We keep losing orders from builders of small packaging and pick-and-place machines because we have no short servo motor. Please design a flat AC servo motor for them: 400 W, 1.27 N m continuous at 3000 rpm, 3.82 N m peak and 5000 rpm top speed. It has to fit within 100 mm behind the mounting face. On the cable side, nothing but the cables themselves may stand more than 20 mm out past the body. Keep it under 2.4 kg with short leads. No brake is needed.

The machines are already drilled, so the face is fixed: 80 mm square, pilot 70 h7 and 3 mm high, four M6 socket screws on a 90 mm circle, put in from behind. The shaft is 14 h6, stands out 30 mm and has a keyway for a 5 x 5 key. Belts pull on it with 245 N, 5 mm from the tip, and it can be pushed in with 68 N. The bearings should last 20,000 hours at 3000 rpm. Our drive gives three phases at 200 V, 2.6 A continuous and 8 A peak, and reads 13 bits a turn over a 5 V RS-485 line. Its cables end in M23 connectors, six ways for power and seventeen for signals. The machines get hosed down in halls of up to 40 °C, so I want IP67 everywhere except at the shaft. The motor will be bolted to a metal plate.

We'd make 20,000 a year. It's a mid-priced product: cost counts, but not ahead of reliability. We're a motor maker with our own lines, but our winding machines only wind open coils on a spindle, and nobody solders on the final line. Service people should be able to change the encoder's electronics without disturbing the bearings.

**Design reasoning**

**What the face, the depth and the belt fix**

The flange, pilot, bolt circle and shaft end are given. M6 heads are 10 mm across and come from behind, so all four corners of the body must stay open along its whole length.

The front bearing's centre lies 8.5 mm behind the flange face and the rear one's 62.5 mm, a span of 54 mm. The belt pulls 33.5 mm ahead of the front bearing:

- front: 245 × 87.5 / 54 = 397 N
- rear: 245 × 33.5 / 54 = 152 N

The other cases are 3.82 N m at the shaft and 68 N inward.

**Getting the torque into 100 mm**

Torque goes with rotor diameter squared times length. A rotor 35 mm across and 32 mm long needs a shear of 1.27 / (π/2 × 0.035² × 0.032) = 21 kPa in the gap, and 62 kPa at peak.

| Choice | Option | What decides |
|---|---|---|
| Proportions | 25 mm rotor in a slimmer body | needs 32 × (35/25)² = 63 mm of stack; the motor grows from 87 to 118 mm: out |
| | **35 mm rotor in an 80 mm body** | 87 mm |
| Stator | one-piece slotted core | must be wound through its slots, which our machines can't do |
| | twelve loose teeth | easy to wind, but twelve joints then set the 0.5 mm air gap |
| | **toothed star and separate yoke** | open coils, and a bore stamped in one piece |
| Body | cast pot | 1° of draft over 52 mm is 0.9 mm a side to turn out of a deep bore |
| | **extruded frame between two brackets** | corner channels and screw holes come with the section |
| Power joint | soldered leads | not possible on the final line |
| | **plug, mated from behind** | needs a window in the rear bracket |

The length adds up as 11.5 front bracket + 52 frame + 6 rear bracket + 17.5 cover = 87 mm.

**A stator for spindle winders**

Twelve bobbins, each with 70 turns of 0.6 mm wire, slide outward-in over the teeth of the star. The warmed yoke is then pressed over the tooth tips. Two entry sheets with notches 0.15 mm wider a side lead it on, and three stop sheets land on the teeth. A ring-shaped board joins the coils into three phases in star. Resin buries coil ends and board, and only a three-way header stands out.

A coil holds 16.5 g of copper, or 6.5 m. Four in series give 1.6 Ω cold and 2.3 Ω at 130 °C, so 2.6 A loses 3 × 2.6² × 2.3 = 47 W. With iron loss I expect about 60 W. The body's own surface can't shed that in still air, so the rating relies on the machine's plate.

The rotor has eight poles in two rows. Twelve slots and eight poles cog 24 times a turn, every 15°; offsetting the rows by 7.5° sets them against each other. A glass-fibre wrap holds the magnets: at 5000 rpm they load it with about 4 MPa, and such banding bears hundreds.

**A body with open corners**

The frame is 80 mm square with a rounded channel down each corner. An M6 head clears the channel's wall by 1.0 mm, and 2.0 mm of metal is left between channel and stator bore. The stator is shrunk in with 0.1 mm of interference, about half of which is left at 80 °C. A rib on the frame's inner shoulder clocks it.

Four M4 × 60 screws pull the brackets together, with 6.1 mm of thread in the front one. Their heads lie under the encoder cover, which has four screws of its own. The cover therefore comes off without loosening the bearings.

**Shaft and bearings**

Bending peaks under the front bearing: 245 × 33.5 / (π × 15³ / 32) = 25 MPa, which is low for C45: even a notch factor of 5 at the circlip groove gives 125 MPa, against about 250 MPa in fatigue.

The shaft is 14 h6 right back to the flange face. A shoulder ahead of the front plate would give a pulley its stop, but it would leave the first 3.1 mm 15 mm thick, and the shaft end is given. The step at the flange face sees 245 × 25 / (π × 14³ / 32) = 23 MPa.

The front bearing is a 6202 and locates the rotor. With about 7.6 kN of dynamic rating it lasts (7,600 / 397)³ million turns, or 39,000 h at 3000 rpm. Even 100 N of thrust on top leaves more than 30,000 h. The rear bearing is a 6001, floats on a wave washer and lasts longer: belt and washer, the latter at its nominal 87 N, together equal about 250 N, so (5,100 / 250)³ million turns, or 47,000 h.

Both seats are plain die casting. Aluminium grows about 0.02 mm away from a 35 mm ring over 60 K, so a screwed retainer clamps the front ring and an O-ring keeps the rear one from creeping.

**Reading 8192 steps behind a moving rotor**

A glass disc with 2048 lines gives 8192 counts when both edges of two tracks are read. At 15 mm radius the lines are 46 µm apart, and the disc runs 0.3 mm from the fixed slit. The hub slides on the shaft's tail to set this gap, and a set screw locks it. The cup that carries light source and board turns 5° each way in slots, for phasing to the winding.

**Two cables in from one side**

A 12 mm gland thread doesn't fit in a bracket 6 mm thick. A separate outlet block carries it, and a rubber gasket seals round each power core. The encoder cable enters the cover through a clamp with a conical bush, and a crimped ferrule takes its pull. O-rings of 1.5 mm in 1.2 mm grooves seal the three housing joints, inside all the long screws.

**Pieces and processes at 20,000 a year**

| Piece | Material | Process | What it asks of the shape |
|---|---|---|---|
| Frame | aluminium 6063-T6 | extruded, sawn, bored | one section throughout |
| Brackets, cover, outlet block | aluminium A380 | die-cast, fits machined | draft; stock on machined faces |
| Laminations | M400-50A, 0.5 mm | stamped from varnished strip | 0.3 mm corners |
| Bobbins, encoder base | PBT-GF30, bobbins in V0 grade | injection moulded | draft, even walls |
| Shaft | steel C45 | turned, milled, ground | centres at both ends |
| Rotor cores | sintered steel | pressed, sintered, bore reamed | straight section |
| Front plate, retainer | steel DC01 | stamped | one sheet thickness each |
| Encoder hub | aluminium 6061-T6 | turned | bore and disc seat in one chucking |
| Gasket, bush | NBR | moulded | oversize for squeeze |
| Cable clamp | zinc | die-cast | all holes cored |
| Boards | FR4 | etched | coil pins soldered from the open side |

Bearings, N48SH magnets, code disc, plugs, M23 connectors, O-rings and screws are bought.

**Assembly and service**

1. Wind the coils, build the stator, shrink it into the frame and pot it.
2. Build the rotor with both bearings, clamp the front one in its bracket and guide the rotor in.
3. Close with the rear bracket, which already carries the power lead, and mate the power plug through its window.
4. Fit encoder base, hub and disc, then the board. Hold the rotor with direct current, turn the base to zero and tighten it.
5. Pass the encoder plug through the cover and mate it; fit cover, clamp and front plate.

For service the cover comes off, two plugs are pulled and three screws free the board. Two dowels place the new one; the disc's gap is first set anew to its slit. That loosens the hub, so the base is phased again.

**Check against the brief**

| Target | Verdict |
|---|---|
| 1.27 N m continuous at 2.6 A, 40 °C | to be tested; estimate 1.39 N m. The buyer has yet to give the plate's size, which decides the heat |
| 3.82 N m at 8 A | to be tested; estimate 3.89 N m, only 2% in hand; if it falls short, the stack must grow |
| 5000 rpm on 200 V | to be tested |
| 100 mm deep | met, 87 mm |
| 20 mm on the cable side | met, 17.5 mm at the gland nut |
| 2.4 kg | to be weighed; estimate 2.1 kg |
| Face, shaft end, connectors | met; the shaft is 14 h6 over all its 30 mm |
| 245 N and 68 N | met for strength; see below |
| 20,000 h | met for fatigue, 39,000 h; grease life to be tested |
| 13 bits over RS-485 | resolution met, 8192 counts; RS-485 line missed (see below), and signals are to be tested |
| IP67 except at the shaft | to be tested |
| Open coils, no soldering on the final line | met |
| Encoder electronics changed, bearings left alone | met; the optical gap is set anew |
| Mid price | not costed |

Points that stay open:

- The wave washer gives roughly 55 N once widths and play are counted. A 68 N push can therefore move the rotor back through the front bearing's end play, by an estimated 0.17 mm. The 0.3 mm optical gap is there for this, but only 0.13 mm is then left: the disc's wobble has to be reckoned against it, and the signals tested there.
- The encoder board may reach about 100 °C at rated load, and its plugs are rated for 105 °C. That is too close for an estimate: it must be measured, and a hotter board needs other plugs.
- The power header is rated for 125 °C, but sits in resin beside a winding reckoned at 130 °C. Its own temperature must be worked out, or a header with a higher rating chosen.
- The winding has no temperature sensor, so the drive's overload trip must protect it. Whether the drive has one that suits this winding is a question to the buyer.
- The shaft runs in an open gap of 1.5 mm that narrows to 1 mm, with only the bearing's shield behind it. A wet gearbox needs its own seal, and so does a shaft side that gets hosed; I have to ask whether any does.
- A pulley finds no shoulder ahead of the front plate, which stands 2.1 mm out from the flange face, and has to be set clear of it.

One need is still missed, and it holds up the release: the encoder can't answer over RS-485. Its board needs a 3.3 V supply, an RS-485 transceiver and a microcontroller that counts and answers the drive, and the model below doesn't have them. Their room under the cover, their rating for a board at 100 °C and whether their own heat leaves the plugs within 105 °C have to be worked out.

design.py (build123d, millimetres) builds the pieces and their assembly, and ends with product, the parts list, where each made piece names the folder of its shop programs. Its other words: bodies: what moves as one, the first standing still; joins: how the copies of a body hold; joints: a tree, each at 0 in the pose drawn; cables: drawn only; order: each copy with the way it comes from, and how far; show: about six seconds of the product at work; stands: false if it is held, hung or bolted down; mounted: what a wall, door or bench holds; in_place: wound, tied or threaded where it sits; yearly: how many are made in a year; spec: the ratings, loads, sizes and flows of such a product; drives: what moves each axis; tools: tool points with their payload. Part 1 of 3:

FILE: design.py
"""Flat AC servo motor: 400 W, 200 V, 1.27 N m at 3000 rpm, 80 mm flange, 13-bit encoder.

In the motor's own frame Z is the shaft's axis, z = 0 the flange face, +X the cable side and +Y the label side.
"""
import functools
from math import cos, radians, sin, sqrt, tan

from build123d import *


# ---- Section of the housing
SQUARE = 80
FLANGE_CORNER_R = 7
CHANNEL_AT = 25.5  # from the axis to each wall of a corner channel
CHANNEL_R = 7
LOBE_R = 2.2
LOBE_WALL, POCKET_L, POCKET_W = 1.8, 13.2, 8.7  # round a cored lobe
SCREW_OUT, SCREW_ASIDE = 35.5, 20.5  # tie screws and cover screws, one in each lobe
DRAFT, CORE_DRAFT, CAST_R = 1, 3, 1.3
STOCK = 0.5  # on cast faces that are machined

# ---- Stations along the axis
FLANGE_T = 8
FRAME_FRONT, FRAME_REAR = -11.5, -63.5
COVER_FRONT, COVER_REAR = -69.5, -87
FRAME_L = FRAME_FRONT - FRAME_REAR
BRACKET_T = FRAME_REAR - COVER_FRONT
COVER_L = COVER_FRONT - COVER_REAR

# ---- Flange: pilot 70 h7 x 3, four holes for M6 on a 90 circle
PILOT_D, PILOT_H, PILOT_FIT = 70, 3, 0.02
RELIEF_W, RELIEF_DEPTH = 1.5, 0.2
BOLT_CIRCLE, BOLT_HOLE = 90, 7
TIE_MOUTH = 4.8
EDGE_BREAK = 0.3  # on the cut edges that a hand meets
RECESS_D, RECESS_Z = 49, -0.5
NOSE_D, NOSE_Z, NOSE_BORE = 29, 1.3, 17

# ---- Front plate
PLATE_D, PLATE_T, PLATE_HOLE = 48.5, 0.5, 20
DOME_TOP_R, DOME_H, DOME_SLOPE = 15.6, 1.9, 55
DOME_EDGE_R, DOME_ROOT_R = 2.5, 1
DOME_STEP_R, DOME_STEP = 15, 0.2  # the coined middle
PLATE_SCREW_R, PLATE_SCREW_HOLE = 21, 2.3

# ---- Spigots and their O-rings
FRONT_BORE, STATOR_BORE, SHOULDER_BORE = 73, 74, 71.8  # the shoulder between the two seats stays as extruded
FRAME_KEY_ANGLE, FRAME_KEY_R, FRAME_KEY_W, FRAME_KEY_PLAY = 180, 34.6, 3, 0.3  # a rib on the shoulder that clocks the stator
FRAME_KEY_CORNER_R = 0.6
SPIGOT_L, SPIGOT_FIT, SPIGOT_WALL, COVER_SPIGOT_WALL = 4, 0.04, 2.6, 3.5
REGISTER_L = SPIGOT_L + 0.3  # the bore that takes a spigot
CORD, GROOVE_W, GROOVE_DEPTH = 1.5, 2, 1.2
LEAD_IN = 0.4

# ---- Bearings as bore, outside, width and the inner ring's shoulder
FRONT_BEARING = (15, 35, 11, 21.4)  # 6202, locates the rotor
REAR_BEARING = (12, 28, 8, 17.1)  # 6001, floats
BALL_SHARE = 0.3  # a ball's diameter over outside less bore
FRONT_SEAT_Z, REAR_SEAT_Z = -3, -58.5  # each bearing's front face
BEARING_NIP = 0.2  # the front ring stands 0.08 to 0.2 out of its seat, so the retainer clamps it
FRONT_RING_Z = FRONT_SEAT_Z - FRONT_BEARING[2]
FRONT_HUB_Z = FRONT_RING_Z + BEARING_NIP
CREEP_RING_Z = REAR_SEAT_Z - REAR_BEARING[2] / 2  # an O-ring centres the floating ring and keeps it from turning
SEAT_PLAY, JOURNAL_TIGHT = 0.02, 0.01  # H7 and k5
FRONT_HUB_R, FRONT_WEB_Z = 22, -3
CLIP_ROOM_D, CLIP_ROOM_Z = 24.5, -1.3
CLIP_GROOVE_D, CLIP_GROOVE_W, CLIP_T = 14.3, 1.1, 1  # DIN 471
RETAINER_D, RETAINER_BORE, RETAINER_T, RETAINER_SCREW_R, RETAINER_HOLE = 50, 30, 1.5, 21, 2.9
BOSS_D, RIB_T = 7, 3
WAVE_D, WAVE_BORE, WAVE_T, WAVE_ROOM, WAVE_PRELOAD = 27, 21, 0.4, 1.5, 0.7  # it preloads both bearings; the front one takes the thrust

# ---- Rear bracket
WEB_FRONT = REAR_SEAT_Z - REAR_BEARING[2] - WAVE_ROOM
WEB_REAR = -70.5  # the encoder's seat
REAR_HUB_R, WEB_BORE, PAD_Z = 17, 20, -64.5
TIE_HOLE, TIE_SINK_D, TIE_SINK, TIE_L = 4.5, 7.4, 4.1, 60
EARTH_R, EARTH_ANGLE, LUG_ANGLE = 29.8, 60, -40  # on the encoder's side of the web
REAR_RIBS = (EARTH_ANGLE, 90, 135, 180, 225, 270)
LUG_D, LUG_T, LUG_L, LUG_BARREL = 5.5, 0.8, 10, 2.6
LUG_SINK, LUG_SINK_D, LUG_SLOT_W = 0.9, 6.6, 3.4  # a bare pocket that keeps the lug from turning
LOCK_D, LOCK_T, LUG_HOLE = 6, 0.4, 3.2  # DIN 6797 A for M3
WAY_W, WAY_H, WAY_L, WAY_PITCH = 9, 3, 7.5, 2  # the power cores' way in
WAY_Z = (FRAME_REAR + COVER_FRONT) / 2
WINDOW_IN, WINDOW_OUT, WINDOW_SPAN = 23.4, 32.3, 33  # one in the web for the power cores, one for their plug

# ---- Cover
COVER_WALL, COVER_ROOM_R, COVER_PAD_X = 2, 35.3, 32
COVER_BORE, COVER_BORE_L = STATOR_BORE + 0.08, REGISTER_L
COVER_EDGE_R = 1
NOTCH_DEPTH, NOTCH_R = 4.5, 3.6
COVER_HOLE, COVER_SCREW_L = 3.4, 20

# ---- Shaft: 14 h6 x 30, keyway for a DIN 6885 key 5 x 5
SHAFT_D, SHAFT_L, TIP_CHAMFER = 14, 30, 0.7
SHOULDER_Z = 0  # 14 h6 reaches the flange face, so a hub has to be set clear of the front plate
KEY_W, KEY_DEPTH, KEY_L = 5, 3, 16
CENTRE_D, CENTRE_PILOT, CENTRE_DEPTH = 2.9, 1.6, 3.5
COLLAR_D, CORE_SEAT_D, NECK_D = 19, 16, 15
CORE_KEY, CORE_KEY_L, CORE_KEY_DEPTH, CORE_KEYWAY, CORE_KEY_PLAY = 3, 26, 1.8, 1.4, 0.04  # DIN 6885 A, in line with the keyway
TAIL_D, TAIL_FIT, TAIL_Z, TAIL_END = 8, 0.01, -67.5, -78.5
TAIL_FLAT_AT, TAIL_FLAT_L = 3.6, 6  # for the hub's set screw, in line with the keyway
ROTOR_ANGLE = 240  # the keyway, from the cable side

# ---- Stator: 12 slots, a toothed star inside a yoke ring
SLOTS, SHEETS, SHEET_T = 12, 64, 0.5
STACK_FRONT = -21.5
STACK_L = SHEETS * SHEET_T
STACK_MID, STACK_REAR = STACK_FRONT - STACK_L / 2, STACK_FRONT - STACK_L
SLOT_PITCH = 360 / SLOTS
AIR_BORE, BRIDGE, BRIDGE_W = 36, 0.5, 3
TOOTH_W, SHOE_AT, YOKE_AT, TOOTH_TIP = 5.6, 19, 32.4, 33.4  # from the axis
SHRINK_FIT = 0.1  # half of it is left when the frame is at 80 C
TOOTH_TIGHT, PUNCH_R = 0.02, 0.3
ENTRY_SHEETS, ENTRY_RELIEF = 2, 0.15  # behind the stack: their wider notches lead the yoke onto the teeth
STOP_SHEETS, STOP_D = 3, 71.2  # before the stack: they land on the teeth, lead the stator into the frame and take its key
STATOR_TURN = -45  # from the cable side to the slot that the power header stands over
CHEEK_T, BOBBIN_DRAFT = 1, 0.6
BOBBIN_PLAY, STACK_PLAY = 0.2, 0.6  # across the tooth and under the yoke; along the stack
SHOE_CHEEK_L, BOBBIN_L = STACK_L + 7.4, STACK_L + 12.4
BOBBIN_H = YOKE_AT - SHOE_AT - BOBBIN_PLAY
CHEEKS = ((0, SHOE_CHEEK_L), (BOBBIN_H - CHEEK_T, BOBBIN_L))
TUBE_W, TUBE_L, TUBE_R = TOOTH_W + 2.1, STACK_L + 2.8, 1
CHEEK_ROOT_R = 0.45  # half the wall, where the tube meets each cheek
COIL_GAP, WIRE_D = 0.3, 0.6  # 70 turns in seven layers on each tooth
CHEEK_LEAD_L, CHEEK_LEAD = 1.2, 0.3  # the outer cheek's lead-in for the yoke
TERMINAL_D, TERMINAL_AT, TERMINAL_PITCH = 0.8, 32.1, 4  # two pins, moulded into each bobbin, take the coil's ends
TERMINAL_DEPTH, TERMINAL_OUT, WRAP_ROOM, WRAP_L = 2.4, 1, 2, 1.3  # in the rail, past the board; room and length of the wire's wraps
RAIL_W, RAIL_L, RAIL_TOP = 7.2, 2.9, TERMINAL_AT + 1 - SHOE_AT  # outside the winding's channel
RAIL_Y = WRAP_ROOM - BOBBIN_L / 2
START_GROOVE_W, START_GROOVE_L, START_GROOVE_DEPTH = 1, 2.2, 0.7  # takes the first turn down to the tube

# ---- Connection board, with a Micro-Fit 3.0 header that reaches through the rear bracket
RING_D, RING_BORE, RING_T = 66.6, 38, 1.6
RING_Z = STACK_MID - BOBBIN_L / 2
COIL_HOLE, PHASE_HOLE, PHASE_X, PHASE_PITCH = 1.1, 1.02, 27.2, 3
HEADER_W, HEADER_BACK, HEADER_FRONT, HEADER_H, MATED_H = 10.25, 1.97, 1.9, 9.9, 17.6  # from the row of pins
HEADER_EARS, HEADER_PEG_D, HEADER_PEG_X, HEADER_PEG_Y, HEADER_TAIL = 12.65, 1.27, -1.96, 6, 0.8
SILO, SILO_L, CATCH_Z, CATCH_H, BARB = 2.5, 6.5, 7, 1.4, 0.5
RESIN_Z, RESIN_R = RING_Z - RING_T - TERMINAL_OUT - 1, 34  # the potting covers board and joints

# ---- Rotor: 8 poles in two rows, skewed against cogging
POLES, ROWS, SKEW = 8, 2, 7.5
ROW_L = STACK_L / ROWS
CORE_D, CORE_TIGHT, CORE_RIB_W, CORE_RIB_H, CORE_CHAMFER = 28.4, 0.03, 1.1, 0.6, 0.5
MAGNET_T, MAGNET_EDGE, MAGNET_W, CROWN_W, GLUE = 3, 1.2, 9.6, 6, 0.02
ROTOR_D = 35  # leaves an air gap of 0.5

# ---- Encoder; heights count from the rear bracket's seat toward the cover
BASE_R, BASE_WALL, BASE_H, BASE_BORE = 22.5, 1.5, 10.5, 17
BASE_FIT, CRUSH_RIBS, CRUSH_D, CRUSH = 0.3, 6, 1.2, 0.04  # ribs on the pilot centre it without play
BASE_SCREW_R, BASE_SLOT_W, PHASING, EAR_W, EAR_R = 30, 2.8, 5, 12, 33  # slots for 5 degrees each way, outside the board
BASE_SCREW_L, BASE_WASHER_D, BASE_WASHER_T = 6, 6, 0.5
READER_TURN = 30  # turns the board's flat to the power plug
POST_R, POST_D, POST_HOLE = 24, 5, 1.8
PEG_D, PEG_FIT, PEG_BOSS_D, PEG_SLOT = 2, 0.02, 3.6, 0.4  # two dowels for the board, in a hole and a slot
PEG_ANGLES = (120, 240)
NOTCH_W, KEY_NOTCH_AT = 3.4, 3  # in the cup's wall, for the LED's lead and for the set screw's key
TRACK_R, LED_D, LED_H, LED_PITCH, LED_STUB, LED_CORE_D = 15, 4.7, 3.8, 2.54, 4, 0.7
SLIT_T, RECEIVER_W, RECEIVER_L, RECEIVER_H = 0.4, 5, 8, 1.5
DISC_D, DISC_BORE, DISC_T, DISC_PLAY = 35, 11, 1, 0.2  # the play is room to centre the track before the glue sets
OPTIC_GAP = 0.3  # wider than the rotor's end play, and set by sliding the hub on the tail
DISC_AT = BASE_H - RECEIVER_H - SLIT_T - OPTIC_GAP - DISC_T
HUB_D, HUB_FOOT, HUB_BOSS_H, SET_SCREW_AT, SET_SCREW_L = 16, 0.5, 0.8, 4.5, 4
GLUE_RING_R, GLUE_GROOVE_W, GLUE_GROOVE_DEPTH = 6.7, 1, 0.3
BOARD_D, BOARD_T, BOARD_FLAT, BOARD_HOLE = 55, 1.2, 21.5, 2.4
SOCKET_R, SIGNAL_SOCKET_ANGLE, LED_SOCKET_ANGLE = 22.5, 258, 212
SOCKET_BACK, SOCKET_L, SOCKET_H, SOCKET_FLOOR, SOCKET_PITCH = 2, 4.5, 1.5, 0.3, 1.2  # Pico-EZmate: the plug goes in from above
SIGNAL_WAYS, LED_WAYS, PLUG_OUT, PLUG_TIGHT = 5, 2, 2.9, 0.04

# ---- Power outlet
OUTLET_Z, BLOCK_L, BLOCK_W, BLOCK_H, BLOCK_R = -62.5, 15, 20, 5, 0.6
WAY_Y = WAY_Z - OUTLET_Z
BLOCK_SINK, BLOCK_LIFT, FOOT_L = 0.3, 0.3, 5.6  # two feet stand on a seat milled in the rear bracket; the rest clears frame and cover
GASKET_T, GASKET_SET = 1.5, 1.15  # the flange, free and squeezed
GASKET_W, GASKET_L, GASKET_R, GASKET_PLAY = 11.4, 5.8, 1, 0.2  # all of it lies on the rear bracket
GASKET_NECK_L, GASKET_TIGHT, GASKET_HOLE = 6.3, 0.3, 1.3  # the neck's wall is squeezed by a fifth between way and cores
BLOCK_SCREW_Y, BLOCK_SEAT, BLOCK_SINK_D, BLOCK_HOLE = 7.8, 2.6, 4.6, 2.2
BLOCK_POCKET_X, BLOCK_POCKET_Y = 7, 3.5
STUB_D, STUB_PITCH, STUB_H, STUB_BORE, STUB_RELIEF, STUB_ROOT = 12, 1, 6.5, 8.7, 2, 10.6
STUB_FLOOR = GASKET_SET - BLOCK_SINK + 1.2
NUT_AF, NUT_FOOT, NUT_HEX_H, NUT_H, NUT_EDGE_R, NUT_ROOF = 14, 1, 6, 11.5, 2.2, 1.5
POWER_D, POWER_CORE_D = 6.5, 1.4

# ---- Encoder outlet
CLAMP_Z, CLAMP_L, CLAMP_W, CLAMP_H, CLAMP_R = -76.5, 11, 25, 9, 3
CLAMP_SEAT_X, CLAMP_SCREW_Y, CLAMP_SEAT, CLAMP_SINK_D, CLAMP_GAP_W, CLAMP_MOUTH = 39.5, 9.5, 6.7, 5.6, 4, 7.3
SIGNAL_WAY_W = 8.4  # the finished plug passes through the cover
BUSH_W, BUSH_D, BUSH_L, BUSH_BORE, BUSH_CONE = 11.6, 9.2, 3.7, 5, 1
BUSH_ROOM, BUSH_PLAY = 3.2, 0.5  # the bush is a tenth larger than its room round the jacket
FERRULE_D, FERRULE_L, FERRULE_BITE = 7, 4, 0.4  # crimped on the jacket; it takes a pull to the clamp
SIGNAL_D, SIGNAL_CORE_D, CABLE_PLAY = 5.5, 0.8, 0.4

LABEL_L, LABEL_W, LABEL_T, LABEL_R, LABEL_Z = 35, 21, 0.2, 1.5, -42

# ---- Connectors: M23 x 1 couplings; lengths count from the mouth
SHELL_D, SHELL_BORE, SHELL_THREAD_L, GRIP_AT, CAP_AT, PLUG_L = 23, 20, 10, 16.5, 29.5, 52
GRIP_D, CAP_D, CAP_COLLAR, FLATS_AF, CAP_FLAT_L, CAP_MOUTH = 26.4, 25.4, 4.5, 23.4, 8, 11
INSERT_AT, INSERT_L, PIN_AT, SEAL_L, SHELL_THROAT = 12, 12, 3, 7, 15.5
CRIMP_END, JACKET_END = INSERT_AT + INSERT_L + 3, PLUG_L - SEAL_L - 4
POWER_PIN_D, POWER_PIN_R, SIGNAL_PIN_D, SIGNAL_PIN_R = 2, 5, 1, 6.5
POWER_LIES = ((8, -70.7, 23.8), 70.5, -13.5, 73)  # mouth, heading, slope and roll
SIGNAL_LIES = ((55, -77.7, GRIP_D / 2), 89, 0, 215)
POWER_CAP_TURN, SIGNAL_CAP_TURN = 39, 54

# pitch and tap drill
THREADS = {2: (0.4, 1.6), 2.5: (0.45, 2.05), 3: (0.5, 2.5), 4: (0.7, 3.3)}
# full thread and drilled depth of the blind holes
PLATE_TAP, RETAINER_TAP, BLOCK_TAP, CLAMP_TAP = (5.5, 7), (6, 7.5), (4.6, 5.5), (4.8, 5.8)

ON_FLOOR = (Align.CENTER, Align.CENTER, Align.MIN)
HANGING = (Align.CENTER, Align.CENTER, Align.MAX)


def polar(r, angle):
    return r * cos(radians(angle)), r * sin(radians(angle))


def pinwheel(x, y):
    return [(x, y), (-y, x), (-x, -y), (y, -x)]


def lean(height, angle=DRAFT):
    return abs(height) * tan(radians(angle))


BOLTS = [polar(BOLT_CIRCLE / 2, a) for a in range(45, 360, 90)]
TIES = pinwheel(SCREW_OUT, -SCREW_ASIDE)
COVER_SCREWS = pinwheel(SCREW_OUT, SCREW_ASIDE)
PLATE_SCREWS = [polar(PLATE_SCREW_R, a) for a in (0, 120, 240)]
RETAINER_SCREWS = [polar(RETAINER_SCREW_R, a) for a in (60, 180, 300)]
BASE_SCREWS = [(0, BASE_SCREW_R), (0, -BASE_SCREW_R)]
POSTS = [polar(POST_R, a) for a in (60, 180, 300)]
PEGS = [polar(POST_R, a) for a in PEG_ANGLES]
EARTH = polar(EARTH_R, EARTH_ANGLE)
TEETH = [SLOT_PITCH * (k + 0.5) for k in range(SLOTS)]
PHASES = [(PHASE_X, k * PHASE_PITCH) for k in (1, 0, -1)]
HEADER_PEGS = [(PHASE_X + HEADER_PEG_X, k * HEADER_PEG_Y) for k in (1, -1)]
TERMINALS = [(k * TERMINAL_PITCH / 2, TERMINAL_AT - SHOE_AT) for k in (-1, 1)]  # start and end of a coil, across and along its tooth
IN_RAIL = [Location((x, RAIL_Y, z), (90, 0, 0)) for x, z in TERMINALS]
COIL_ENDS = [[tuple(Vector(TERMINAL_AT, x).rotate(Axis.Z, a))[:2] for x, _ in TERMINALS] for a in TEETH]
WAY_HOLES = [(k * WAY_PITCH, 0) for k in (-1.5, -0.5, 0.5, 1.5)]  # U, W, V and earth lie side by side
POWER_PINS = [polar(POWER_PIN_R, a) for a in (0, -60, -120, -180)]  # four of six ways
SIGNAL_PINS = [polar(SIGNAL_PIN_R, (k - 0.5) * 360 / 11) for k in (3, 4, 8, 9)]  # four of seventeen ways


# ---------------------------------------------------------------- shared sketches and features

def half_section(*points):
    """The section of a round feature, from (radius, z) corners; a third number rounds that corner."""
    with BuildSketch(Plane.XZ) as section:
        with BuildLine():
            Polyline(*[p[:2] for p in points], close=True)
        make_face()
        for r, z, size in (p for p in points if len(p) == 3):
            fillet(section.vertices().sort_by_distance((r, z, 0))[0], size)
    return section.sketch


def housing_section(plane=Plane.XY):
    """The square with its four bolt channels."""
    with BuildSketch(plane) as section:
        Rectangle(SQUARE, SQUARE)
        with GridLocations(SQUARE, SQUARE, 2, 2):
            RectangleRounded(SQUARE - 2 * CHANNEL_AT, SQUARE - 2 * CHANNEL_AT, CHANNEL_R, mode=Mode.SUBTRACT)
        fillet([v for v in section.vertices() if max(abs(v.X), abs(v.Y)) > SQUARE / 2 - 0.01], LOBE_R)
    return section.sketch


def lobe_pocket():
    """The room in one lobe of the cable side, clear of the spigot."""
    x, y = SQUARE / 2 - LOBE_WALL, CHANNEL_AT - LOBE_WALL
    with BuildSketch() as pocket:
        Polygon((x, y - POCKET_L), (x, y), (x - POCKET_W, y), align=None)
        fillet(pocket.vertices(), 1.1)
    return pocket.sketch


def cast_boss(r, foot, end):
    """The section of a pilot or spigot as cast, with draft and a fillet at its root."""
    buried = foot + (foot - end) / 10
    return half_section((0, buried), (r + 0.8, buried), (r + 0.8, foot), (r, foot, 0.6), (r - 0.2, end), (0, end))


def bays(plan, depth, draft):
    """The pockets between a casting's ribs, with their floors' corners rounded."""
    with BuildPart() as pockets:
        extrude(plan, depth, taper=draft)
        fillet(pockets.edges().group_by(Axis.Z)[-1 if depth > 0 else 0], 0.7)
    return pockets.part


def blind_hole(d, depth):
    """A drilled hole with its 140 degree point, down from z = 0."""
    with BuildPart() as hole:
        revolve(half_section((0, 0), (d / 2, 0), (d / 2, -depth), (0, -depth - lean(d / 2, 20))))
    return hole.part


def tapped_hole(size, thread, depth):
    """A blind metric thread, down from z = 0."""
    with BuildPart() as hole:
        add(blind_hole(THREADS[size][1], depth))
        Cylinder(size / 2, thread, align=HANGING)
    return hole.part


def peg(d, height):
    """A moulded pin with its lead-in, up from z = 0."""
    with BuildPart() as pin:
        revolve(half_section((0, 0), (d / 2, 0), (d / 2, height - LEAD_IN), (d / 2 - LEAD_IN, height), (0, height)))
    return pin.part


def spigot_cut(bore, face, way):
    """What the lathe takes off a bracket to leave the joint face, the O-ring's groove and the spigot."""
    r, root, end = (bore - SPIGOT_FIT) / 2, bore / 2 - GROOVE_DEPTH, face + way * SPIGOT_L
    return half_section((SQUARE, face), (root, face), (root, face + way * GROOVE_W), (r, face + way * GROOVE_W),
                        (r, end - way * LEAD_IN), (r - LEAD_IN, end), (SQUARE, end))


def side_plane(x, z):
    """A seat on the cable side: its X runs along the motor's Y, its Y along the axis and its Z outward."""
    return Plane(origin=(x, 0, z), x_dir=(0, 1, 0), z_dir=(1, 0, 0))


# ---------------------------------------------------------------- housing

@functools.cache
def front_bracket_casting():
    face, joint, end, hub = STOCK, FRAME_FRONT - STOCK, FRAME_FRONT - SPIGOT_L, FRONT_HUB_Z - STOCK
    pilot, spigot, ring = PILOT_D / 2 + STOCK, FRONT_BORE / 2 + STOCK, FRONT_BORE / 2 - SPIGOT_WALL
    recess, nose, bore = RECESS_D / 2 - STOCK, NOSE_D / 2 + STOCK, NOSE_BORE / 2 - STOCK
    seat, room = FRONT_BEARING[1] / 2 - STOCK, CLIP_ROOM_D / 2 - STOCK
    with BuildPart() as casting:
        with BuildSketch(Plane.XY.offset(-FLANGE_T)):
            RectangleRounded(SQUARE, SQUARE, FLANGE_CORNER_R)
        extrude(amount=FLANGE_T + face, taper=DRAFT)
        extrude(housing_section(Plane.YX.offset(FLANGE_T)), -joint - FLANGE_T, taper=DRAFT)
        revolve(cast_boss(pilot, face, PILOT_H))
        revolve(cast_boss(spigot, joint, end))
        # recess in front; bearing seat behind, and six bays between the ribs
        revolve(half_section((0, PILOT_H), (recess + 0.2, PILOT_H), (recess, RECESS_Z + STOCK, 0.8), (nose, RECESS_Z + STOCK, 0.8), (nose - 0.2, NOSE_Z + STOCK),
                             (bore, NOSE_Z + STOCK), (bore - 0.3, CLIP_ROOM_Z - STOCK), (room - 0.2, CLIP_ROOM_Z - STOCK), (room, FRONT_SEAT_Z - STOCK),
                             (seat - 0.4, FRONT_SEAT_Z - STOCK, 0.8), (seat + 0.1, hub), (ring, hub, 0.6), (ring + 0.05, end), (0, end)), mode=Mode.SUBTRACT)
        with BuildSketch(Plane.XY.offset(hub)) as plan:
            Circle(ring - 0.7)
            Circle(FRONT_HUB_R, mode=Mode.SUBTRACT)
            with PolarLocations(RETAINER_SCREW_R, 6):
                Circle(BOSS_D / 2, mode=Mode.SUBTRACT)
                Rectangle(SQUARE, RIB_T, align=(Align.MIN, Align.CENTER), mode=Mode.SUBTRACT)
            fillet(plan.vertices(), CAST_R)
        add(bays(plan.sketch, FRONT_WEB_Z - hub, CORE_DRAFT - 1), mode=Mode.SUBTRACT)
        # the lobes are cored out from the joint face, and the bolt holes from the front
        with Locations((0, 0, joint)):
            with PolarLocations(0, 4):
                add(bays(lobe_pocket(), FRONT_WEB_Z + 0.5 - joint, CORE_DRAFT - 1), mode=Mode.SUBTRACT)
        with BuildSketch(Plane.XY.offset(joint)):
            with PolarLocations(0, 4):
                with Locations((SCREW_OUT + 1.3, LOBE_WALL + 4.4 - SCREW_ASIDE)):
                    Circle(1.4)
            with Locations(*TIES):
                Circle(1.45)
        extrude(amount=FRONT_WEB_Z + 0.5 - joint, taper=CORE_DRAFT - 1, mode=Mode.SUBTRACT)
        with Locations(*[(x, y, -FLANGE_T) for x, y in BOLTS]):
            Cone(BOLT_HOLE / 2 - STOCK - 0.3, BOLT_HOLE / 2 - STOCK + 0.2, FLANGE_T + face, align=ON_FLOOR, mode=Mode.SUBTRACT)
    return casting.part


def make_front_bracket():
    pilot, seat = (PILOT_D - PILOT_FIT) / 2, (FRONT_BEARING[1] + SEAT_PLAY) / 2
    with BuildPart() as bracket:
        add(front_bracket_casting())
        # flange face, pilot and the relief at its root
        revolve(half_section((SQUARE, 0), (pilot + RELIEF_W, 0), (pilot + RELIEF_W, -RELIEF_DEPTH), (pilot, -RELIEF_DEPTH), (pilot, PILOT_H - LEAD_IN),
                             (pilot - LEAD_IN, PILOT_H), (SQUARE, PILOT_H)), mode=Mode.SUBTRACT)
        # recess for the front plate, shaft opening and bearing seat
        revolve(half_section((0, PILOT_H), (RECESS_D / 2, PILOT_H), (RECESS_D / 2, RECESS_Z), (NOSE_D / 2, RECESS_Z), (NOSE_D / 2, NOSE_Z), (NOSE_BORE / 2, NOSE_Z),
                             (NOSE_BORE / 2, CLIP_ROOM_Z), (CLIP_ROOM_D / 2, CLIP_ROOM_Z), (CLIP_ROOM_D / 2, FRONT_SEAT_Z), (seat, FRONT_SEAT_Z),
                             (seat, FRONT_HUB_Z + LEAD_IN), (seat + LEAD_IN, FRONT_HUB_Z), (RETAINER_D / 2 + 1, FRONT_HUB_Z), (RETAINER_D / 2 + 1, FRONT_HUB_Z - 1),
                             (0, FRONT_HUB_Z - 1)), mode=Mode.SUBTRACT)
        revolve(spigot_cut(FRONT_BORE, FRAME_FRONT, -1), mode=Mode.SUBTRACT)
        # the rims of flange face and recess, and both mouths of each bolt hole, are broken
        chamfer(bracket.faces().filter_by_position(Axis.Z, 0, 0).filter_by(Plane.XY)[0].outer_wire().edges(), EDGE_BREAK)
        chamfer(bracket.edges().group_by(Axis.Z)[-1].sort_by(SortBy.RADIUS)[0], EDGE_BREAK)
        with Locations(*BOLTS, *[Location((x, y, -FLANGE_T), (180, 0, 0)) for x, y in BOLTS]):
            CounterSinkHole(BOLT_HOLE / 2, BOLT_HOLE / 2 + EDGE_BREAK, FLANGE_T, 90)
        with Locations(*TIES):
            CounterSinkHole(4 / 2, TIE_MOUTH / 2, -FRAME_FRONT, 90)
        with Locations(*[(x, y, RECESS_Z) for x, y in PLATE_SCREWS]):
            add(tapped_hole(2, *PLATE_TAP), mode=Mode.SUBTRACT)
        with Locations(*[Location((x, y, FRONT_HUB_Z), (180, 0, 0)) for x, y in RETAINER_SCREWS]):
            add(tapped_hole(2.5, *RETAINER_TAP), mode=Mode.SUBTRACT)
    return bracket.part


def frame_key(play=0):
    """The section of the rib that clocks the stator, on +X."""
    with BuildSketch() as key:
        with Locations((FRAME_KEY_R - play, 0)):
            RectangleRounded(FRAME_KEY_W, FRAME_KEY_W + play, FRAME_KEY_CORNER_R, align=(Align.MIN, Align.CENTER))
    return key.sketch


def frame_profile():
    with BuildSketch() as profile:
        add(housing_section())
        Circle(SHOULDER_BORE / 2, mode=Mode.SUBTRACT)
        add(frame_key(), rotation=FRAME_KEY_ANGLE)
        with Locations(*TIES, *COVER_SCREWS):
            Circle(TIE_HOLE / 2, mode=Mode.SUBTRACT)
    return profile.sketch


def make_frame():
    """Its front face is z = 0. The stator stops on the shoulder between the two bores."""
    front, rear, inside, step = FRONT_BORE / 2, STATOR_BORE / 2, FRAME_KEY_R - 1, STACK_FRONT - FRAME_FRONT
    with BuildPart() as frame:
        extrude(frame_profile(), -FRAME_L)
        revolve(half_section((0, 0), (front + LEAD_IN, 0), (front, -LEAD_IN), (front, -REGISTER_L), (inside, -REGISTER_L), (inside, step), (rear, step),
                             (rear, LEAD_IN - FRAME_L), (rear + LEAD_IN, -FRAME_L), (0, -FRAME_L)), mode=Mode.SUBTRACT)
    return frame.part


def web_windows():
    """Cored through the rear bracket's web from the motor's side."""
    with BuildSketch(Plane.XY.offset(WEB_FRONT)) as plan:
        Circle(WINDOW_OUT)
        Circle(WINDOW_IN, mode=Mode.SUBTRACT)
        Polygon((0, 0), polar(SQUARE, -WINDOW_SPAN / 2), polar(SQUARE, WINDOW_SPAN / 2), align=None, mode=Mode.INTERSECT)
        fillet(plan.vertices(), CAST_R)
    with BuildPart() as window:
        extrude(plan.sketch, WEB_FRONT - WEB_REAR + STOCK, dir=(0, 0, -1), taper=CORE_DRAFT)
    return [Rot(0, 0, a) * window.part for a in (0, STATOR_TURN)]


@functools.cache
def rear_bracket_casting():
    """Like the bracket, it is drawn at its station on the axis."""
    front, rear = FRAME_REAR + STOCK, COVER_FRONT - STOCK
    nose, tail = FRAME_REAR + SPIGOT_L, COVER_FRONT - SPIGOT_L
    spigot, ring, back = STATOR_BORE / 2 + STOCK, STATOR_BORE / 2 - SPIGOT_WALL, STATOR_BORE / 2 - COVER_SPIGOT_WALL - STOCK
    seat, bore = REAR_BEARING[1] / 2 - STOCK, WEB_BORE / 2 - STOCK
    slope = lean(nose - PAD_Z, CORE_DRAFT)
    with BuildPart() as casting:
        extrude(housing_section(Plane.YX.offset(-front)), front - rear, taper=DRAFT)
        revolve(cast_boss(spigot, front, nose))
        revolve(cast_boss(spigot, rear, tail))
        # winding room and bearing seat in front; the encoder's room behind
        revolve(half_section((0, nose + 1), (ring + slope, nose + 1), (ring + slope, nose), (ring, PAD_Z, 0.6), (REAR_HUB_R + slope, PAD_Z, 0.6), (REAR_HUB_R, nose),
                             (seat + 0.1, nose), (seat - 0.3, WEB_FRONT + STOCK, 0.8), (bore - 0.2, WEB_FRONT + STOCK), (bore, WEB_REAR - STOCK),
                             (back, WEB_REAR - STOCK, 0.6), (back + 0.2, tail), (0, tail)), mode=Mode.SUBTRACT)
        # bays between six ribs and three screw bosses; the widest takes the power cores
        with BuildSketch(Plane.XY.offset(PAD_Z)) as plan:
            Circle(ring - 0.6)
            Circle(REAR_HUB_R + slope + 0.6, mode=Mode.SUBTRACT)
            for angle in REAR_RIBS:
                Rectangle(SQUARE, RIB_T, angle, align=(Align.MIN, Align.CENTER), mode=Mode.SUBTRACT)
            for x, y in (EARTH, *BASE_SCREWS):
                SlotCenterPoint((1.2 * x, 1.2 * y), (x, y), BOSS_D, mode=Mode.SUBTRACT)
            fillet(plan.vertices(), CAST_R)
        add(bays(plan.sketch, WEB_FRONT - PAD_Z, 2 * CORE_DRAFT), mode=Mode.SUBTRACT)
        add(web_windows(), mode=Mode.SUBTRACT)
    return casting.part


def make_rear_bracket():
    nose, tail, ring = FRAME_REAR + SPIGOT_L, COVER_FRONT - SPIGOT_L, STATOR_BORE / 2 - COVER_SPIGOT_WALL
    seat = (REAR_BEARING[1] + SEAT_PLAY) / 2
    with BuildPart() as bracket:
        add(rear_bracket_casting())
        revolve(spigot_cut(STATOR_BORE, FRAME_REAR, 1), mode=Mode.SUBTRACT)
        revolve(spigot_cut(STATOR_BORE, COVER_FRONT, -1), mode=Mode.SUBTRACT)
        # bearing seat, the encoder's pilot bore and its seat
        revolve(half_section((0, nose), (seat + LEAD_IN, nose), (seat, nose - LEAD_IN), (seat, WEB_FRONT), (WEB_BORE / 2, WEB_FRONT), (WEB_BORE / 2, WEB_REAR + LEAD_IN),
                             (WEB_BORE / 2 + LEAD_IN, WEB_REAR), (ring, WEB_REAR), (ring, tail), (0, tail)), mode=Mode.SUBTRACT)
        with Locations((0, 0, CREEP_RING_Z)):
            Cylinder(REAR_BEARING[1] / 2 + GROOVE_DEPTH, GROOVE_W, mode=Mode.SUBTRACT)
        with Locations(*[Location((x, y, COVER_FRONT), (180, 0, 0)) for x, y in TIES]):
            CounterBoreHole(TIE_HOLE / 2, TIE_SINK_D / 2, TIE_SINK, BRACKET_T)
        with Locations(*[(x, y, COVER_FRONT) for x, y in COVER_SCREWS]):
            Cylinder(3 / 2, BRACKET_T, align=ON_FLOOR, mode=Mode.SUBTRACT)
        with Locations(*[(x, y, PAD_Z) for x, y in BASE_SCREWS]):
            Cylinder(2.5 / 2, PAD_Z - WEB_REAR, align=HANGING, mode=Mode.SUBTRACT)
        with Locations((*EARTH, PAD_Z)):
            Cylinder(3 / 2, PAD_Z - WEB_REAR, align=HANGING, mode=Mode.SUBTRACT)
        with BuildSketch(Plane((*EARTH, WEB_REAR), x_dir=(*polar(1, LUG_ANGLE), 0), z_dir=(0, 0, 1))):
            Circle(LUG_SINK_D / 2)
            SlotCenterPoint((LUG_L / 2, 0), (LUG_L, 0), LUG_SLOT_W)
        extrude(amount=LUG_SINK, mode=Mode.SUBTRACT)
        # the outlet block's seat and threads, and the power cores' way
        seat = side_plane(SQUARE / 2 - BLOCK_SINK, WAY_Z)
        with BuildSketch(seat):
            SlotOverall(WAY_W, WAY_H)
        extrude(amount=-WAY_L, mode=Mode.SUBTRACT)
        with Locations(seat):
            Box(BLOCK_W, BRACKET_T + 1, 1, align=ON_FLOOR, mode=Mode.SUBTRACT)
            with GridLocations(2 * BLOCK_SCREW_Y, 0, 2, 1):
                add(tapped_hole(2, *BLOCK_TAP), mode=Mode.SUBTRACT)
    return bracket.part


@functools.cache
def cover_casting():
    """Like the cover, it is drawn at its station on the axis."""
    rim, floor, step = COVER_FRONT + STOCK, COVER_REAR + COVER_WALL, COVER_FRONT - COVER_BORE_L
    bore, seat = STATOR_BORE / 2 - STOCK, COVER_REAR + NOTCH_DEPTH
    with BuildPart() as casting:
        extrude(housing_section(Plane.YX.offset(-rim)), rim - COVER_REAR, taper=DRAFT)
        fillet(casting.edges().group_by(Axis.Z)[0], COVER_EDGE_R)
        # a notch for each screw
        with BuildSketch(Plane.XY.offset(seat)):
            with PolarLocations(0, 4):
                with Locations((SCREW_OUT + 10 - NOTCH_R, SCREW_ASIDE + 10 - NOTCH_R)):
                    RectangleRounded(20, 20, NOTCH_R)
        extrude(amount=-NOTCH_DEPTH, taper=-2 * DRAFT, mode=Mode.SUBTRACT)
        # the room inside, with a pad under the cable clamp
        revolve(half_section((0, rim), (bore + 0.1, rim), (bore - 0.15, step + STOCK, 0.6), (0, step + STOCK)), mode=Mode.SUBTRACT)
        with BuildSketch(Plane.YX.offset(-step - STOCK)) as room:
            Circle(COVER_ROOM_R)
            with Locations((0, COVER_PAD_X)):
                Rectangle(SQUARE, SQUARE, align=(Align.CENTER, Align.MIN), mode=Mode.SUBTRACT)
            fillet(room.vertices(), 5)
        extrude(amount=step + STOCK - floor, taper=CORE_DRAFT - 0.5, mode=Mode.SUBTRACT)
        fillet(casting.edges().filter_by_position(Axis.Z, floor, floor), 1.5)
        # the lobes without a screw are cored out; the screw holes are cored too
        with BuildSketch(Plane.XY.offset(rim)):
            with Locations(*TIES):
                Circle(SQUARE / 2 - SCREW_OUT - LOBE_WALL)
        extrude(amount=floor - rim, taper=CORE_DRAFT - 1, mode=Mode.SUBTRACT)
        with Locations(*[(x, y, seat) for x, y in COVER_SCREWS]):
            Cone(COVER_HOLE / 2, COVER_HOLE / 2 + lean(rim - seat, 2), rim - seat, align=ON_FLOOR, mode=Mode.SUBTRACT)
    return casting.part


def make_encoder_cover():
    bore, step = COVER_BORE / 2, COVER_FRONT - COVER_BORE_L
    with BuildPart() as cover:
        add(cover_casting())
        revolve(half_section((0, COVER_FRONT + 1), (SQUARE, COVER_FRONT + 1), (SQUARE, COVER_FRONT), (bore + LEAD_IN, COVER_FRONT), (bore, COVER_FRONT - LEAD_IN),
                             (bore, step), (0, step)), mode=Mode.SUBTRACT)
        # seat and threads for the clamp, and the way for the signal lead
        seat = side_plane(CLAMP_SEAT_X, CLAMP_Z)
        with BuildSketch(seat):
            RectangleRounded(CLAMP_W + 1, CLAMP_L + 1, CLAMP_R + 0.5)
        extrude(amount=1, mode=Mode.SUBTRACT)
        with BuildSketch(seat):
            SlotOverall(SIGNAL_WAY_W, SIGNAL_D + CABLE_PLAY)
        extrude(amount=COVER_PAD_X - 1 - CLAMP_SEAT_X, mode=Mode.SUBTRACT)
        with Locations(seat):
            with GridLocations(2 * CLAMP_SCREW_Y, 0, 2, 1):
                add(tapped_hole(2.5, *CLAMP_TAP), mode=Mode.SUBTRACT)
    return cover.part


def dome_line(height):
    """The front plate's surface at this height above its underside, from the axis outward, as the corners and radii of a section."""
    along = tan(radians(DOME_SLOPE / 2))
    top = DOME_TOP_R + (DOME_EDGE_R - PLATE_T + height) * along
    step = DOME_STEP_R + (height - PLATE_T) / 4
    return [(step - 2 * DOME_STEP, DOME_H + DOME_STEP + height), (step, DOME_H + height), (top, DOME_H + height, DOME_EDGE_R - PLATE_T + height),
            (top + DOME_H / tan(radians(DOME_SLOPE)), height, DOME_ROOT_R + PLATE_T - height)]


def make_front_plate():
    with BuildPart() as plate:
        revolve(half_section((PLATE_HOLE / 2, DOME_H + DOME_STEP), *dome_line(0), (PLATE_D / 2, 0), (PLATE_D / 2, PLATE_T), *dome_line(PLATE_T)[::-1],
                             (PLATE_HOLE / 2, DOME_H + DOME_STEP + PLATE_T)))
        with Locations(*PLATE_SCREWS):
            Hole(PLATE_SCREW_HOLE / 2)
    return plate.part


def make_bearing_retainer():
    with BuildPart() as retainer:
        with BuildSketch():
            Circle(RETAINER_D / 2)
            Circle(RETAINER_BORE / 2, mode=Mode.SUBTRACT)
            with Locations(*RETAINER_SCREWS):
                Circle(RETAINER_HOLE / 2, mode=Mode.SUBTRACT)
        extrude(amount=RETAINER_T)
    return retainer.part


def make_label():
    with BuildPart() as label:
        with BuildSketch():
            RectangleRounded(LABEL_W, LABEL_L, LABEL_R)
        extrude(amount=LABEL_T)
    return label.part


# ---------------------------------------------------------------- stator

def slot_corners():
    """One slot, about the X axis, as (x, y, radius) corners from one tooth's tip down to the bridge and up the next."""
    half = SLOT_PITCH / 2
    flank = [Vector(u, -TOOTH_W / 2).rotate(Axis.Z, half) for u in (TOOTH_TIP + TOOTH_TIGHT, SHOE_AT)]
    side = [(p.X, p.Y, PUNCH_R) for p in flank] + [(AIR_BORE / 2 + BRIDGE, BRIDGE_W / 2, PUNCH_R)]
    return [(x, -y, r) for x, y, r in side] + side[::-1]


def star_outline():
    return [(*tuple(Vector(x, y).rotate(Axis.Z, k * SLOT_PITCH))[:2], r) for k in range(SLOTS) for x, y, r in slot_corners()]


def yoke_outline(relief=0, notched=True):
    """The yoke's inside: a flat behind each bobbin, with a notch for the tooth's tip."""
    half, tip, corner = TOOTH_W / 2 + 0.02 + relief, TOOTH_TIP + relief, YOKE_AT * tan(radians(SLOT_PITCH / 2))
    flat = [(YOKE_AT, -corner), *[(YOKE_AT, -half), (tip, -half), (tip, half), (YOKE_AT, half)] * notched]
    return [(*tuple(Vector(x, y).rotate(Axis.Z, a))[:2], PUNCH_R) for a in TEETH for x, y in flat]


def make_tooth_lamination():
    with BuildPart() as sheet:
        with BuildSketch() as star:
            Polygon(*[p[:2] for p in star_outline()], align=None)
            fillet(star.vertices(), PUNCH_R)
            Circle(AIR_BORE / 2, mode=Mode.SUBTRACT)
        extrude(amount=SHEET_T)
    return sheet.part


def yoke_sheet(outside, corners):
    with BuildSketch() as inside:
        Polygon(*[p[:2] for p in corners], align=None)
        fillet(inside.vertices(), PUNCH_R)
    with BuildPart() as sheet:
        with BuildSketch():
            Circle(outside / 2)
            add(inside.sketch, mode=Mode.SUBTRACT)
        extrude(amount=SHEET_T)
    return sheet.part


def make_yoke_lamination():
    return yoke_sheet(STATOR_BORE + SHRINK_FIT, yoke_outline())


def make_entry_lamination():
    return yoke_sheet(STATOR_BORE + SHRINK_FIT, yoke_outline(ENTRY_RELIEF))


def make_stop_lamination():
    with BuildPart() as sheet:
        add(yoke_sheet(STOP_D, yoke_outline(notched=False)))
        with BuildSketch():
            add(frame_key(FRAME_KEY_PLAY), rotation=FRAME_KEY_ANGLE - STATOR_TURN)
        extrude(amount=SHEET_T, mode=Mode.SUBTRACT)
    return sheet.part


def coil_half_width(height):
    """Half the room of one coil at this height above the tooth's shoe."""
    return (SHOE_AT + height) * tan(radians(SLOT_PITCH / 2)) - COIL_GAP


def tooth_window(height):
    with BuildPart() as window:
        with BuildSketch():
            Rectangle(TOOTH_W + BOBBIN_PLAY, STACK_L + STACK_PLAY)
        extrude(amount=height, taper=-BOBBIN_DRAFT)
    return window.part


def drafted_slab(half, foot, top):
    """The section of a cheek or the rail, which thins from the mould's parting at x = 0."""
    thin = lean(half, BOBBIN_DRAFT)
    with BuildSketch(Plane.XZ) as slab:
        Polygon((-half, foot + thin), (0, foot), (half, foot + thin), (half, top - thin), (0, top), (-half, top - thin), align=None)
    return slab.sketch

def terminal_room(reach):
    """The gap in the outer cheek where the wire is wrapped, and the start groove."""
    inside = BOBBIN_H - CHEEK_T
    with BuildPart() as room:
        with BuildSketch(Plane.XZ.offset(-RAIL_Y)):
            with Locations((0, inside - 0.5)):
                Rectangle(RAIL_W, RAIL_TOP - inside + 1, align=(Align.CENTER, Align.MIN))
        extrude(amount=reach, taper=-BOBBIN_DRAFT)
        with BuildSketch(Plane.XZ.offset(-RAIL_Y)):
            with Locations((0, inside + START_GROOVE_DEPTH)):
                Rectangle(START_GROOVE_W, START_GROOVE_DEPTH + 0.5, align=(Align.CENTER, Align.MAX))
        extrude(amount=-START_GROOVE_L)
    return room.part


def make_bobbin():
    """Z runs out along the tooth from its shoe, Y along the motor's axis. The mould parts at x = 0."""
    with BuildPart() as bobbin:
        with BuildSketch(Plane.XY.offset(CHEEK_T / 2)):
            RectangleRounded(TUBE_W, TUBE_L, TUBE_R)
        extrude(amount=BOBBIN_H - CHEEK_T)
        for foot, length in CHEEKS:
            extrude(drafted_slab(coil_half_width(foot) + COIL_GAP / 2, foot, foot + CHEEK_T), length / 2, both=True)
            fillet(bobbin.edges(Select.NEW), CHEEK_ROOT_R)
        extrude(Pos(0, RAIL_Y) * drafted_slab(RAIL_W / 2 - 0.1, BOBBIN_H - CHEEK_T / 2, RAIL_TOP), RAIL_L, dir=(0, 1, 0))
        with BuildSketch(Plane.YZ):
            Polygon((BOBBIN_L / 2 - CHEEK_LEAD_L, BOBBIN_H), (BOBBIN_L / 2, BOBBIN_H - CHEEK_LEAD), (BOBBIN_L / 2, BOBBIN_H), align=None)
        extrude(amount=SHOE_AT, both=True, mode=Mode.SUBTRACT)
        add(tooth_window(BOBBIN_H), mode=Mode.SUBTRACT)
        add(terminal_room(WRAP_ROOM), mode=Mode.SUBTRACT)
        with Locations(*IN_RAIL):
            add(make_terminal_pin(), mode=Mode.SUBTRACT)
    return bobbin.part


def make_terminal_pin():
    """Z runs from the rail's face to the point that finds the board's hole."""
    r, tip = TERMINAL_D / 2, WRAP_ROOM + RING_T + TERMINAL_OUT
    with BuildPart() as terminal:
        revolve(half_section((0, -TERMINAL_DEPTH), (r - 0.15, -TERMINAL_DEPTH), (r, 0.3 - TERMINAL_DEPTH), (r, tip - 0.6), (0.1, tip), (0, tip)))
    return terminal.part


@functools.cache
def winding():
    """The winding as it fills its bobbin."""
    with BuildPart() as coil:
        for height in (CHEEK_T, BOBBIN_H - CHEEK_T):
            build = coil_half_width(height) - TUBE_W / 2
            with BuildSketch(Plane.XY.offset(height)):
                RectangleRounded(TUBE_W + 2 * build, TUBE_L + 2 * build, TUBE_R + build)
        loft()
    return coil.part


def make_coil():
    """Each end is wrapped twice round its pin."""
    with BuildPart() as coil:
        add(winding())
        with BuildSketch():
            RectangleRounded(TUBE_W, TUBE_L, TUBE_R)
        extrude(amount=BOBBIN_H, mode=Mode.SUBTRACT)
        fillet(coil.edges(Select.LAST).filter_by(Plane.XY), CHEEK_ROOT_R)
        with BuildSketch(Plane.XZ.offset(0.1 - RAIL_Y)):
            with Locations(*TERMINALS):
                Circle(TERMINAL_D / 2 + GLUE + WIRE_D)
                Circle(TERMINAL_D / 2 + GLUE, mode=Mode.SUBTRACT)
        extrude(amount=WRAP_L)
    return coil.part


def potting(*section):
    """Resin round the coils' ends: it insulates them and leads their heat to the frame."""
    with BuildPart() as wound:
        add(winding())
        for foot, length in CHEEKS:
            with Locations((0, 0, foot)):
                Box(2 * coil_half_width(foot) + COIL_GAP, length, CHEEK_T, align=ON_FLOOR)
        with Locations((0, -BOBBIN_L / 2, BOBBIN_H)):
            Box(RAIL_W, WRAP_ROOM + RAIL_L, RAIL_TOP + GLUE - BOBBIN_H, align=(Align.CENTER, Align.MIN, Align.MIN))
    with BuildPart() as resin:
        revolve(half_section(*section))
        with Locations(*[Rot(0, 0, a) * side_plane(SHOE_AT, STACK_MID).location for a in TEETH]):
            add(wound.part, mode=Mode.SUBTRACT)
    return resin.part


def make_front_potting():
    bore, ring, top, spigot = AIR_BORE / 2, FRONT_BORE / 2 - SPIGOT_WALL - 0.2, STACK_MID + BOBBIN_L / 2 + 0.2, FRAME_FRONT - REGISTER_L
    low, yoke, sheets = STACK_MID + SHOE_CHEEK_L / 2 + 0.4, YOKE_AT - 0.1, STACK_FRONT + STOP_SHEETS * SHEET_T
    with BuildPart() as resin:
        add(potting((bore, STACK_FRONT), (bore, low), (RETAINER_D / 2 - 1, low), (YOKE_AT - 1, top), (ring, top), (ring, spigot), (SHOULDER_BORE / 2, spigot),
                    (SHOULDER_BORE / 2, sheets), (yoke, sheets), (yoke, STACK_FRONT)))
        with BuildSketch(Plane.XY.offset(sheets)):
            add(frame_key(), rotation=FRAME_KEY_ANGLE - STATOR_TURN)
        extrude(amount=spigot - sheets, mode=Mode.SUBTRACT)
    return resin.part


def make_rear_potting():
    """It buries the connection board and all its joints; only the header stands out of it."""
    bore, spigot, yoke, sheets = AIR_BORE / 2, FRAME_REAR + REGISTER_L, YOKE_AT - 0.1, STACK_REAR - ENTRY_SHEETS * SHEET_T
    with BuildPart() as resin:
        add(potting((bore, STACK_REAR), (bore, RESIN_Z), (RESIN_R, RESIN_Z), (RESIN_R, spigot), (STATOR_BORE / 2, spigot), (STATOR_BORE / 2, sheets),
                    (yoke, sheets), (yoke, STACK_REAR)))
        with Locations((0, 0, RING_Z - RING_T)):
            add(tube(RING_D, RING_BORE, RING_T), mode=Mode.SUBTRACT)
            with Locations(*[end for ends in COIL_ENDS for end in ends]):
                Cylinder(TERMINAL_D / 2, TERMINAL_OUT, align=HANGING, mode=Mode.SUBTRACT)
            with Locations(*[(x, y, RING_T) for x, y in PHASES]):
                Cylinder(PHASE_HOLE / 2, HEADER_TAIL, align=ON_FLOOR, mode=Mode.SUBTRACT)
        extrude(Pos(PHASE_X, 0, RING_Z - RING_T) * header_plan(), HEADER_H, dir=(0, 0, -1), mode=Mode.SUBTRACT)
    return resin.part


def make_connection_board():
    with BuildPart() as board:
        with BuildSketch():
            Circle(RING_D / 2)
            Circle(RING_BORE / 2, mode=Mode.SUBTRACT)
            with Locations(*[end for ends in COIL_ENDS for end in ends]):
                Circle(COIL_HOLE / 2, mode=Mode.SUBTRACT)
            with Locations(*PHASES):
                Circle(PHASE_HOLE / 2, mode=Mode.SUBTRACT)
            with Locations(*HEADER_PEGS):
                Circle(HEADER_PEG_D / 2, mode=Mode.SUBTRACT)
        extrude(amount=RING_T)
    return board.part


def header_plan():
    with BuildSketch() as plan:
        with Locations((-HEADER_BACK, 0)):
            Rectangle(HEADER_BACK + HEADER_FRONT, HEADER_W, align=(Align.MIN, Align.CENTER))
        with GridLocations(0, HEADER_EARS - 1.6, 1, 2):
            with Locations((HEADER_PEG_X, 0)):
                Rectangle(1.2, 1.6)
    return plan.sketch


def silos(play):
    """One for each contact; their bevelled corners let the plug in one way only."""
    with BuildSketch() as plan:
        with GridLocations(0, PHASE_PITCH, 1, len(PHASES)):
            Rectangle(SILO + play, SILO + play)
        chamfer(plan.vertices().group_by(Axis.X)[0], 0.6)
    return plan.sketch


def make_power_header():
    """It stands on z = 0, with its catch toward +X; the contacts in its silos are left out"""
    with BuildPart() as header:
        extrude(header_plan(), HEADER_H)
        extrude(Pos(0, 0, HEADER_H) * silos(0.1), SILO_L + 0.3, dir=(0, 0, -1), mode=Mode.SUBTRACT)
        with BuildSketch(Plane.XZ):
            Polygon((HEADER_FRONT, CATCH_Z), (HEADER_FRONT + CATCH_H, CATCH_Z), (HEADER_FRONT, HEADER_H), align=None)
        extrude(amount=CATCH_H / 2, both=True)
        with GridLocations(0, PHASE_PITCH, 1, len(PHASES)):
            Cylinder(PHASE_HOLE / 2 - 0.06, RING_T + HEADER_TAIL, align=HANGING)
        with Locations(*[(x - PHASE_X, y) for x, y in HEADER_PEGS]):
            Cylinder(HEADER_PEG_D / 2 - 0.1, RING_T, align=HANGING)
    return header.part


def make_power_plug():
    """Drawn where it sits on the header."""
    arm, root = HEADER_FRONT + CATCH_H + 0.1, MATED_H - 2
    with BuildPart() as plug:
        with Locations((0, 0, HEADER_H)):
            Box(2 * HEADER_FRONT, HEADER_W - 0.4, MATED_H - HEADER_H, align=ON_FLOOR)
        extrude(Pos(0, 0, HEADER_H) * silos(0), SILO_L, dir=(0, 0, -1))
        with BuildSketch(Plane.XZ):
            Polygon((HEADER_FRONT, root), (arm, root), (arm, CATCH_Z - 0.05), (arm - 0.1 - BARB, CATCH_Z - 0.05), (arm + 0.2, CATCH_Z - 1.2), (arm + 0.8, CATCH_Z - 1.2),
                    (arm + 0.8, MATED_H), (arm, MATED_H), (arm, root + 0.8), (HEADER_FRONT, root + 0.8), align=None)
        extrude(amount=PHASE_PITCH / 2, both=True)
        with Locations((0, 0, MATED_H)):
            with GridLocations(0, PHASE_PITCH, 1, len(PHASES)):
                Cylinder(POWER_CORE_D / 2 + 0.2, 3, align=HANGING, mode=Mode.SUBTRACT)
    return plug.part


# ---------------------------------------------------------------- rotor

def shaft_steps():
    """Diameter, front and rear of each step of the shaft."""
    return [(SHAFT_D, SHAFT_L, SHOULDER_Z), (FRONT_BEARING[0] + JOURNAL_TIGHT, SHOULDER_Z, FRONT_RING_Z), (COLLAR_D, FRONT_RING_Z, STACK_FRONT),
            (CORE_SEAT_D + CORE_TIGHT, STACK_FRONT, STACK_REAR), (NECK_D, STACK_REAR, REAR_SEAT_Z),
            (REAR_BEARING[0] + JOURNAL_TIGHT, REAR_SEAT_Z, TAIL_Z), (TAIL_D - TAIL_FIT, TAIL_Z, TAIL_END)]


def shaft_line():
    """The shaft's outline as (radius, z), from tip to tail, with a lead-in on each step."""
    steps = shaft_steps()
    line = [(SHAFT_D / 2 - TIP_CHAMFER, SHAFT_L), (SHAFT_D / 2, SHAFT_L - TIP_CHAMFER)]
    for (before, _, z), (after, _, _) in zip(steps, [*steps[1:], (0, 0, 0)]):
        small, large = sorted((before / 2, after / 2))
        edge = large - small if large - small < 2 * LEAD_IN else LEAD_IN
        corner = list(dict.fromkeys([(small, z), (round(large - edge, 6), z), (large, z - edge if after > before else z + edge)]))
        line += corner if after > before else corner[::-1]
    return line[:-1]


def make_shaft():
    with BuildPart() as shaft:
        revolve(half_section((0, SHAFT_L), *shaft_line(), (0, TAIL_END)))
        with BuildSketch(Plane.XY.offset(FRONT_SEAT_Z)):
            Circle(COLLAR_D / 2)
            Circle(CLIP_GROOVE_D / 2, mode=Mode.SUBTRACT)
        extrude(amount=CLIP_GROOVE_W, mode=Mode.SUBTRACT)
        with BuildSketch(side_plane(SHAFT_D / 2 - KEY_DEPTH, SHAFT_L)):
            SlotCenterToCenter(2 * KEY_L, KEY_W, rotation=90)
        extrude(amount=KEY_DEPTH, mode=Mode.SUBTRACT)
        with BuildSketch(side_plane(CORE_SEAT_D / 2 - CORE_KEY_DEPTH, STACK_MID)):
            SlotOverall(CORE_KEY_L, CORE_KEY, rotation=90)
        extrude(amount=CORE_KEY, mode=Mode.SUBTRACT)
        with Locations((TAIL_FLAT_AT, 0, TAIL_END)):
            Box(TAIL_D, TAIL_D, TAIL_FLAT_L, align=(Align.MIN, Align.CENTER, Align.MIN), mode=Mode.SUBTRACT)
        with Locations((0, 0, SHAFT_L), Location((0, 0, TAIL_END), (180, 0, 0))):
            add(blind_hole(CENTRE_PILOT, CENTRE_DEPTH), mode=Mode.SUBTRACT)
            Cone(0, CENTRE_D / 2, lean(CENTRE_D / 2, 60), align=HANGING, mode=Mode.SUBTRACT)
    return shaft.part


def make_core_key():
    with BuildPart() as key:
        with BuildSketch():
            SlotOverall(CORE_KEY_L, CORE_KEY, rotation=90)
        extrude(amount=CORE_KEY)
        chamfer(key.edges().filter_by(Plane.XY), 0.2)
    return key.part


def core_section(bore):
    """The ribs space the magnets. The keyway lies half the skew off a pole, so a core that is turned over gives the other row."""
    with BuildSketch() as section:
        Circle(CORE_D / 2)
        with PolarLocations(CORE_D / 2, POLES, 180 / POLES):
            RectangleRounded(2 * CORE_RIB_H, CORE_RIB_W, 0.4)
        Circle(bore / 2, mode=Mode.SUBTRACT)
        RectangleRounded(CORE_SEAT_D / 2 + CORE_KEYWAY, CORE_KEY + CORE_KEY_PLAY, 0.3, SKEW / 2, align=(Align.MIN, Align.CENTER), mode=Mode.SUBTRACT)
    return section.sketch


def core_mouths():
    """The lead-in at each end of a core's bore."""
    r = CORE_SEAT_D / 2
    with BuildPart() as mouths:
        for end, inward in ((0, CORE_CHAMFER), (ROW_L, -CORE_CHAMFER)):
            revolve(half_section((0, end), (r + CORE_CHAMFER, end), (r, end + inward), (0, end + inward)))
    return mouths.part


def make_rotor_core():
    with BuildPart() as core:
        extrude(core_section(CORE_SEAT_D), ROW_L)
        add(core_mouths(), mode=Mode.SUBTRACT)
    return core.part


def make_magnet():
    """An arc that thins toward its edges."""
    seat, crown = CORE_D / 2 + GLUE, CORE_D / 2 + MAGNET_T
    foot, edge, top = [(sqrt(r ** 2 - (w / 2) ** 2), w / 2) for r, w in ((seat, MAGNET_W), (seat + MAGNET_EDGE, MAGNET_W), (crown, CROWN_W))]
    with BuildPart() as magnet:
        with BuildSketch():
            with BuildLine():
                ThreePointArc((foot[0], -foot[1]), (seat, 0), foot)
                cap = ThreePointArc((top[0], -top[1]), (crown, 0), top)
                flank = TangentArc(top, edge, tangent=cap % 1)
                mirror([flank, Line(edge, foot)], Plane.XZ)
            make_face()
        extrude(amount=ROW_L)
    return magnet.part
